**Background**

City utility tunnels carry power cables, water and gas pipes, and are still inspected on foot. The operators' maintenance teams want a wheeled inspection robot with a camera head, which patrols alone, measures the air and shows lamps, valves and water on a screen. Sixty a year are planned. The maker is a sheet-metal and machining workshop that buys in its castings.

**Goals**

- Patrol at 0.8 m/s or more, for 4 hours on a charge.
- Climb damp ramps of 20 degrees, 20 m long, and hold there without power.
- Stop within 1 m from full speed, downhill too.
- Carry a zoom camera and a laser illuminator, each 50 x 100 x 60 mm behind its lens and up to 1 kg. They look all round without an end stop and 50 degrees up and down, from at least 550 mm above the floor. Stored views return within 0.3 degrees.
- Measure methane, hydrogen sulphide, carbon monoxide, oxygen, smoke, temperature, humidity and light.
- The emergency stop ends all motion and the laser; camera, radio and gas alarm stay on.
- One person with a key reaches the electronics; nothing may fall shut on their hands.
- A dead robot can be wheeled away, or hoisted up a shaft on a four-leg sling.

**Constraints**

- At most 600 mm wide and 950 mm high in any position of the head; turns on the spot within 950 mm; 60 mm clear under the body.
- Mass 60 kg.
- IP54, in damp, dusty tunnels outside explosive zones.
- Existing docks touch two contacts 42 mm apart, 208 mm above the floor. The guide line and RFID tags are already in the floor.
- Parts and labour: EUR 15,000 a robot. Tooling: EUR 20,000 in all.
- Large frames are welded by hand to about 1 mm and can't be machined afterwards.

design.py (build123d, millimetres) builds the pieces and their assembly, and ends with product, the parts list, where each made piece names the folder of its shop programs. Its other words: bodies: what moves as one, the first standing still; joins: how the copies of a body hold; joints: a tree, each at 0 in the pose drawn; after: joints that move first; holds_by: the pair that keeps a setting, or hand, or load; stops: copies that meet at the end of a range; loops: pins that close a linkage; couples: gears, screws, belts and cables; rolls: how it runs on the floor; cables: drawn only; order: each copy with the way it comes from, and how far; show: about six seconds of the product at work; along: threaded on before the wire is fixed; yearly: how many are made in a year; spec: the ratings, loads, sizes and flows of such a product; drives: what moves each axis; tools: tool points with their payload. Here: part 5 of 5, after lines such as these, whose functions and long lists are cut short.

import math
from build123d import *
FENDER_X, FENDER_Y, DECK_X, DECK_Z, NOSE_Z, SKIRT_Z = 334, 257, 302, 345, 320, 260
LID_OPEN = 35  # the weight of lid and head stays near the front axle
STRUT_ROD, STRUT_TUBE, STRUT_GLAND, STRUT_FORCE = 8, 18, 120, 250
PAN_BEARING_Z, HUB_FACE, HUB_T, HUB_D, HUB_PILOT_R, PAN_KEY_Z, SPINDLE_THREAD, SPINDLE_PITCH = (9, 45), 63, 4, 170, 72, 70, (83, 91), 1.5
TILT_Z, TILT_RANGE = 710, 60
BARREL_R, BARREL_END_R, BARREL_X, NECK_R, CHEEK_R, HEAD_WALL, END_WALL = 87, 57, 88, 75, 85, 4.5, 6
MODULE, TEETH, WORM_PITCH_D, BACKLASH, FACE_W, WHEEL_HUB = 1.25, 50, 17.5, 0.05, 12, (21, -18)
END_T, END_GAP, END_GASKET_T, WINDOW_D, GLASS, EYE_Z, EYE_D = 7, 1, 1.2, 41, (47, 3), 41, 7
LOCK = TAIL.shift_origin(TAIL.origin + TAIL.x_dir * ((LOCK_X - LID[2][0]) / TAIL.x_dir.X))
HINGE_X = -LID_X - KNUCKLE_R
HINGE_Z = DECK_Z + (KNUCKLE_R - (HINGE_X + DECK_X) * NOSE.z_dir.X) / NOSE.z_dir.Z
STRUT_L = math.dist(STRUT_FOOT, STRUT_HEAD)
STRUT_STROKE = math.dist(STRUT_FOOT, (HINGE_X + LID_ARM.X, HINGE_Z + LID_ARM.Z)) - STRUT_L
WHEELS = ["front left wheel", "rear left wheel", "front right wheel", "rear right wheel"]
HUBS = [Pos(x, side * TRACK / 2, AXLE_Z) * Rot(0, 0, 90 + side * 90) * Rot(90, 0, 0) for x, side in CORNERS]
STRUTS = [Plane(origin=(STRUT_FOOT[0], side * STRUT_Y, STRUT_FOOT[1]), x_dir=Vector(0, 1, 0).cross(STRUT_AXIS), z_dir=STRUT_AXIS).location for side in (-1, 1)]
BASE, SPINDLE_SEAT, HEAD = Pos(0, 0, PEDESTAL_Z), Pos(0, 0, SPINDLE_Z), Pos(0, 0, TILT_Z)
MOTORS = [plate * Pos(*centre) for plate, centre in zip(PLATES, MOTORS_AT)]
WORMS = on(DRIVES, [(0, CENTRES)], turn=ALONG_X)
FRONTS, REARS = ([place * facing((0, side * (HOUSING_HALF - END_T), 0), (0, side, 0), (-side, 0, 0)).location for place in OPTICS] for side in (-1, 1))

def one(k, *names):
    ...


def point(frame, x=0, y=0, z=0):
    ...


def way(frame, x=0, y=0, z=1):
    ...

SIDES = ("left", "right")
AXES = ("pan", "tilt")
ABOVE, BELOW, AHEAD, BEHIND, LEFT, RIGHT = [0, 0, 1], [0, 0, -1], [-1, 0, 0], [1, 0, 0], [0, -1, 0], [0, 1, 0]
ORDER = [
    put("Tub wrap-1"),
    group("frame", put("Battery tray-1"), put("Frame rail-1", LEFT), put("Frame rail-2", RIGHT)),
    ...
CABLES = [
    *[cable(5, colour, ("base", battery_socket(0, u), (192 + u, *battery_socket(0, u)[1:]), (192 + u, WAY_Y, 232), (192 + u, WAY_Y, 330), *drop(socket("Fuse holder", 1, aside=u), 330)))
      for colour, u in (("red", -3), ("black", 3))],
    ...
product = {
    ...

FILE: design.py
    "joints": [
        *[{"name": wheel, "type": "hinge", "on": "base", "moves": wheel, "at": point(hub), "axis": LEFT} for wheel, hub in zip(WHEELS, HUBS)],
        {"name": "lid", "type": "hinge", "on": "base", "moves": "lid", "at": [HINGE_X, 0, HINGE_Z], "axis": LEFT, "range": [0, LID_OPEN], "after": {"lock": 90}, "holds_by": ["Strut rod-1", "Strut tube-1"]},
        # Lid, pedestal and head weigh 56 N m about the hinge when shut and 19 N m open; the two springs give 70 and 49 N m. So the unlocked lid rises by itself, damped, and on level floor never falls.
        # The lock's detent is inside the lock. The gasket pulls on its cam with 150 N, the springs with 25 N, and a heave on the pedestal adds 270 N: 138 MPa in cam and tongues, which then give 0.3 mm.
        {"name": "lock", "type": "hinge", "on": "lid", "moves": "lock", "at": point(LOCK), "axis": way(LOCK), "range": [0, 90], "holds_by": ["Lock plug-1", "Lock body-1"]},
        *[joint for side, strut in zip(SIDES, STRUTS) for joint in (
            {"name": f"{side} strut foot", "type": "hinge", "on": "base", "moves": f"{side} strut rod", "at": point(strut), "axis": RIGHT},
            {"name": f"{side} strut", "type": "slide", "on": f"{side} strut rod", "moves": f"{side} strut tube", "at": point(strut, z=STRUT_GLAND), "axis": way(strut), "range": [0, STRUT_STROKE]})],
        {"name": "pan", "type": "hinge", "on": "lid", "moves": "head", "at": point(SPINDLE_SEAT, z=HUB_FACE / 2), "axis": ABOVE},
        {"name": "tilt", "type": "hinge", "on": "head", "moves": "housings", "at": point(HEAD), "axis": AHEAD, "range": [-TILT_RANGE, TILT_RANGE]},
        *[{"name": f"{axis} {part}", "type": "hinge", "on": "head", "moves": f"{axis} {part}", "at": point(frames[k]), "axis": way(frames[k])}
          for k, axis in enumerate(AXES) for part, frames in (("worm", WORMS), ("rotor", MOTORS))]],
    "loops": [{"between": [f"{side} strut tube", "lid"], "at": point(strut, z=STRUT_L), "axis": RIGHT} for side, strut in zip(SIDES, STRUTS)],
    "stops": [{"joint": "lid", "at": LID_OPEN, "between": one(k, "Strut rod", "Strut tube")} for k in (0, 1)],
    "couples": [*[{"follows": f"{axis} worm", "drive": axis, "ratio": ratio, "between": one(k, "Worm", "Worm wheel")} for k, (axis, ratio) in enumerate(zip(AXES, (-TEETH, TEETH)))],
                *[{"follows": f"{axis} rotor", "drive": f"{axis} worm", "between": one(k, "Motor pulley", "Worm pulley"), "belt": f"Belt-{k + 1}"} for k, axis in enumerate(AXES)]],
    # Wheels: turning on the spot asks 16.4 N m of each at a sideways friction of 0.8, and a 20 degree ramp 10 to 16 N m of each downhill wheel; both are short duty under the peak (20 m of ramp warm a stator by 11 K at most).
    # Brakes: on that ramp the downhill pair gives 2 x 20 N m / 0.138 m = 290 N and the light uphill tyres 34 N on damp concrete, against a pull of 230 N.
    # They close in 0.04 s, and stop the robot from 1 m/s downhill in 0.5 m; a third more at the downhill brakes would lift the uphill wheels.
    # Pan and tilt: 0.55 N m x 100 x 0.35 of efficiency gives 19 N m at rest, about 15 in motion at the drivers' 1.8 A for seconds, and 8 at their steady 1 A; the worms lock by themselves.
    # The throated wheels touch along lines: 170 MPa at 8 N m and 230 at 15, of the 425 that CuSn12 bears (DIN 3996). Backlash is set to 0.1 degree, and preset views are approached from one side.
    # The belt then pulls with 75 N of the 120 N that it bears. The head's own weight asks 1.1 N m.
    "drives": [*[{"joint": wheel, "by": one(k, "Stator", "Magnet ring"), "rated": 8, "peak": 18, "speed": 415, "brake": True} for k, wheel in enumerate(WHEELS)],
               {"joint": "pan", "by": one(0, "Stepper", "Stepper rotor"), "rated": 5, "peak": 15, "speed": 45},
               {"joint": "tilt", "by": one(1, "Stepper", "Stepper rotor"), "rated": 8, "peak": 15, "speed": 15}],
    "tools": [{"on": "Camera front-1", "at": point(FRONTS[1], z=END_T), "payload_kg": 1}],
    "rolls": {"along": AHEAD, "wheels": [[wheel, f"Tyre-{k + 1}"] for k, wheel in enumerate(WHEELS)]},
    "cables": CABLES,
    "order": ORDER,
    "show": [{"move": {"pan": -90}, "seconds": 1}, {"move": {"roll": 500}, "seconds": 1.5}, {"move": {"pan": -40, "tilt": 55}, "seconds": 1.2},
             {"move": {"pan": -150, "tilt": -40}, "seconds": 1.5}, {"move": {"roll": 0, "pan": 0, "tilt": 0}, "seconds": 1.5}],
    "spec": {"size": [2 * FENDER_X, 2 * FENDER_Y, TILT_Z + BARREL_R], "grams": 60000,
             "volts": 48, "ip": 54, "run_hours": 4},
}
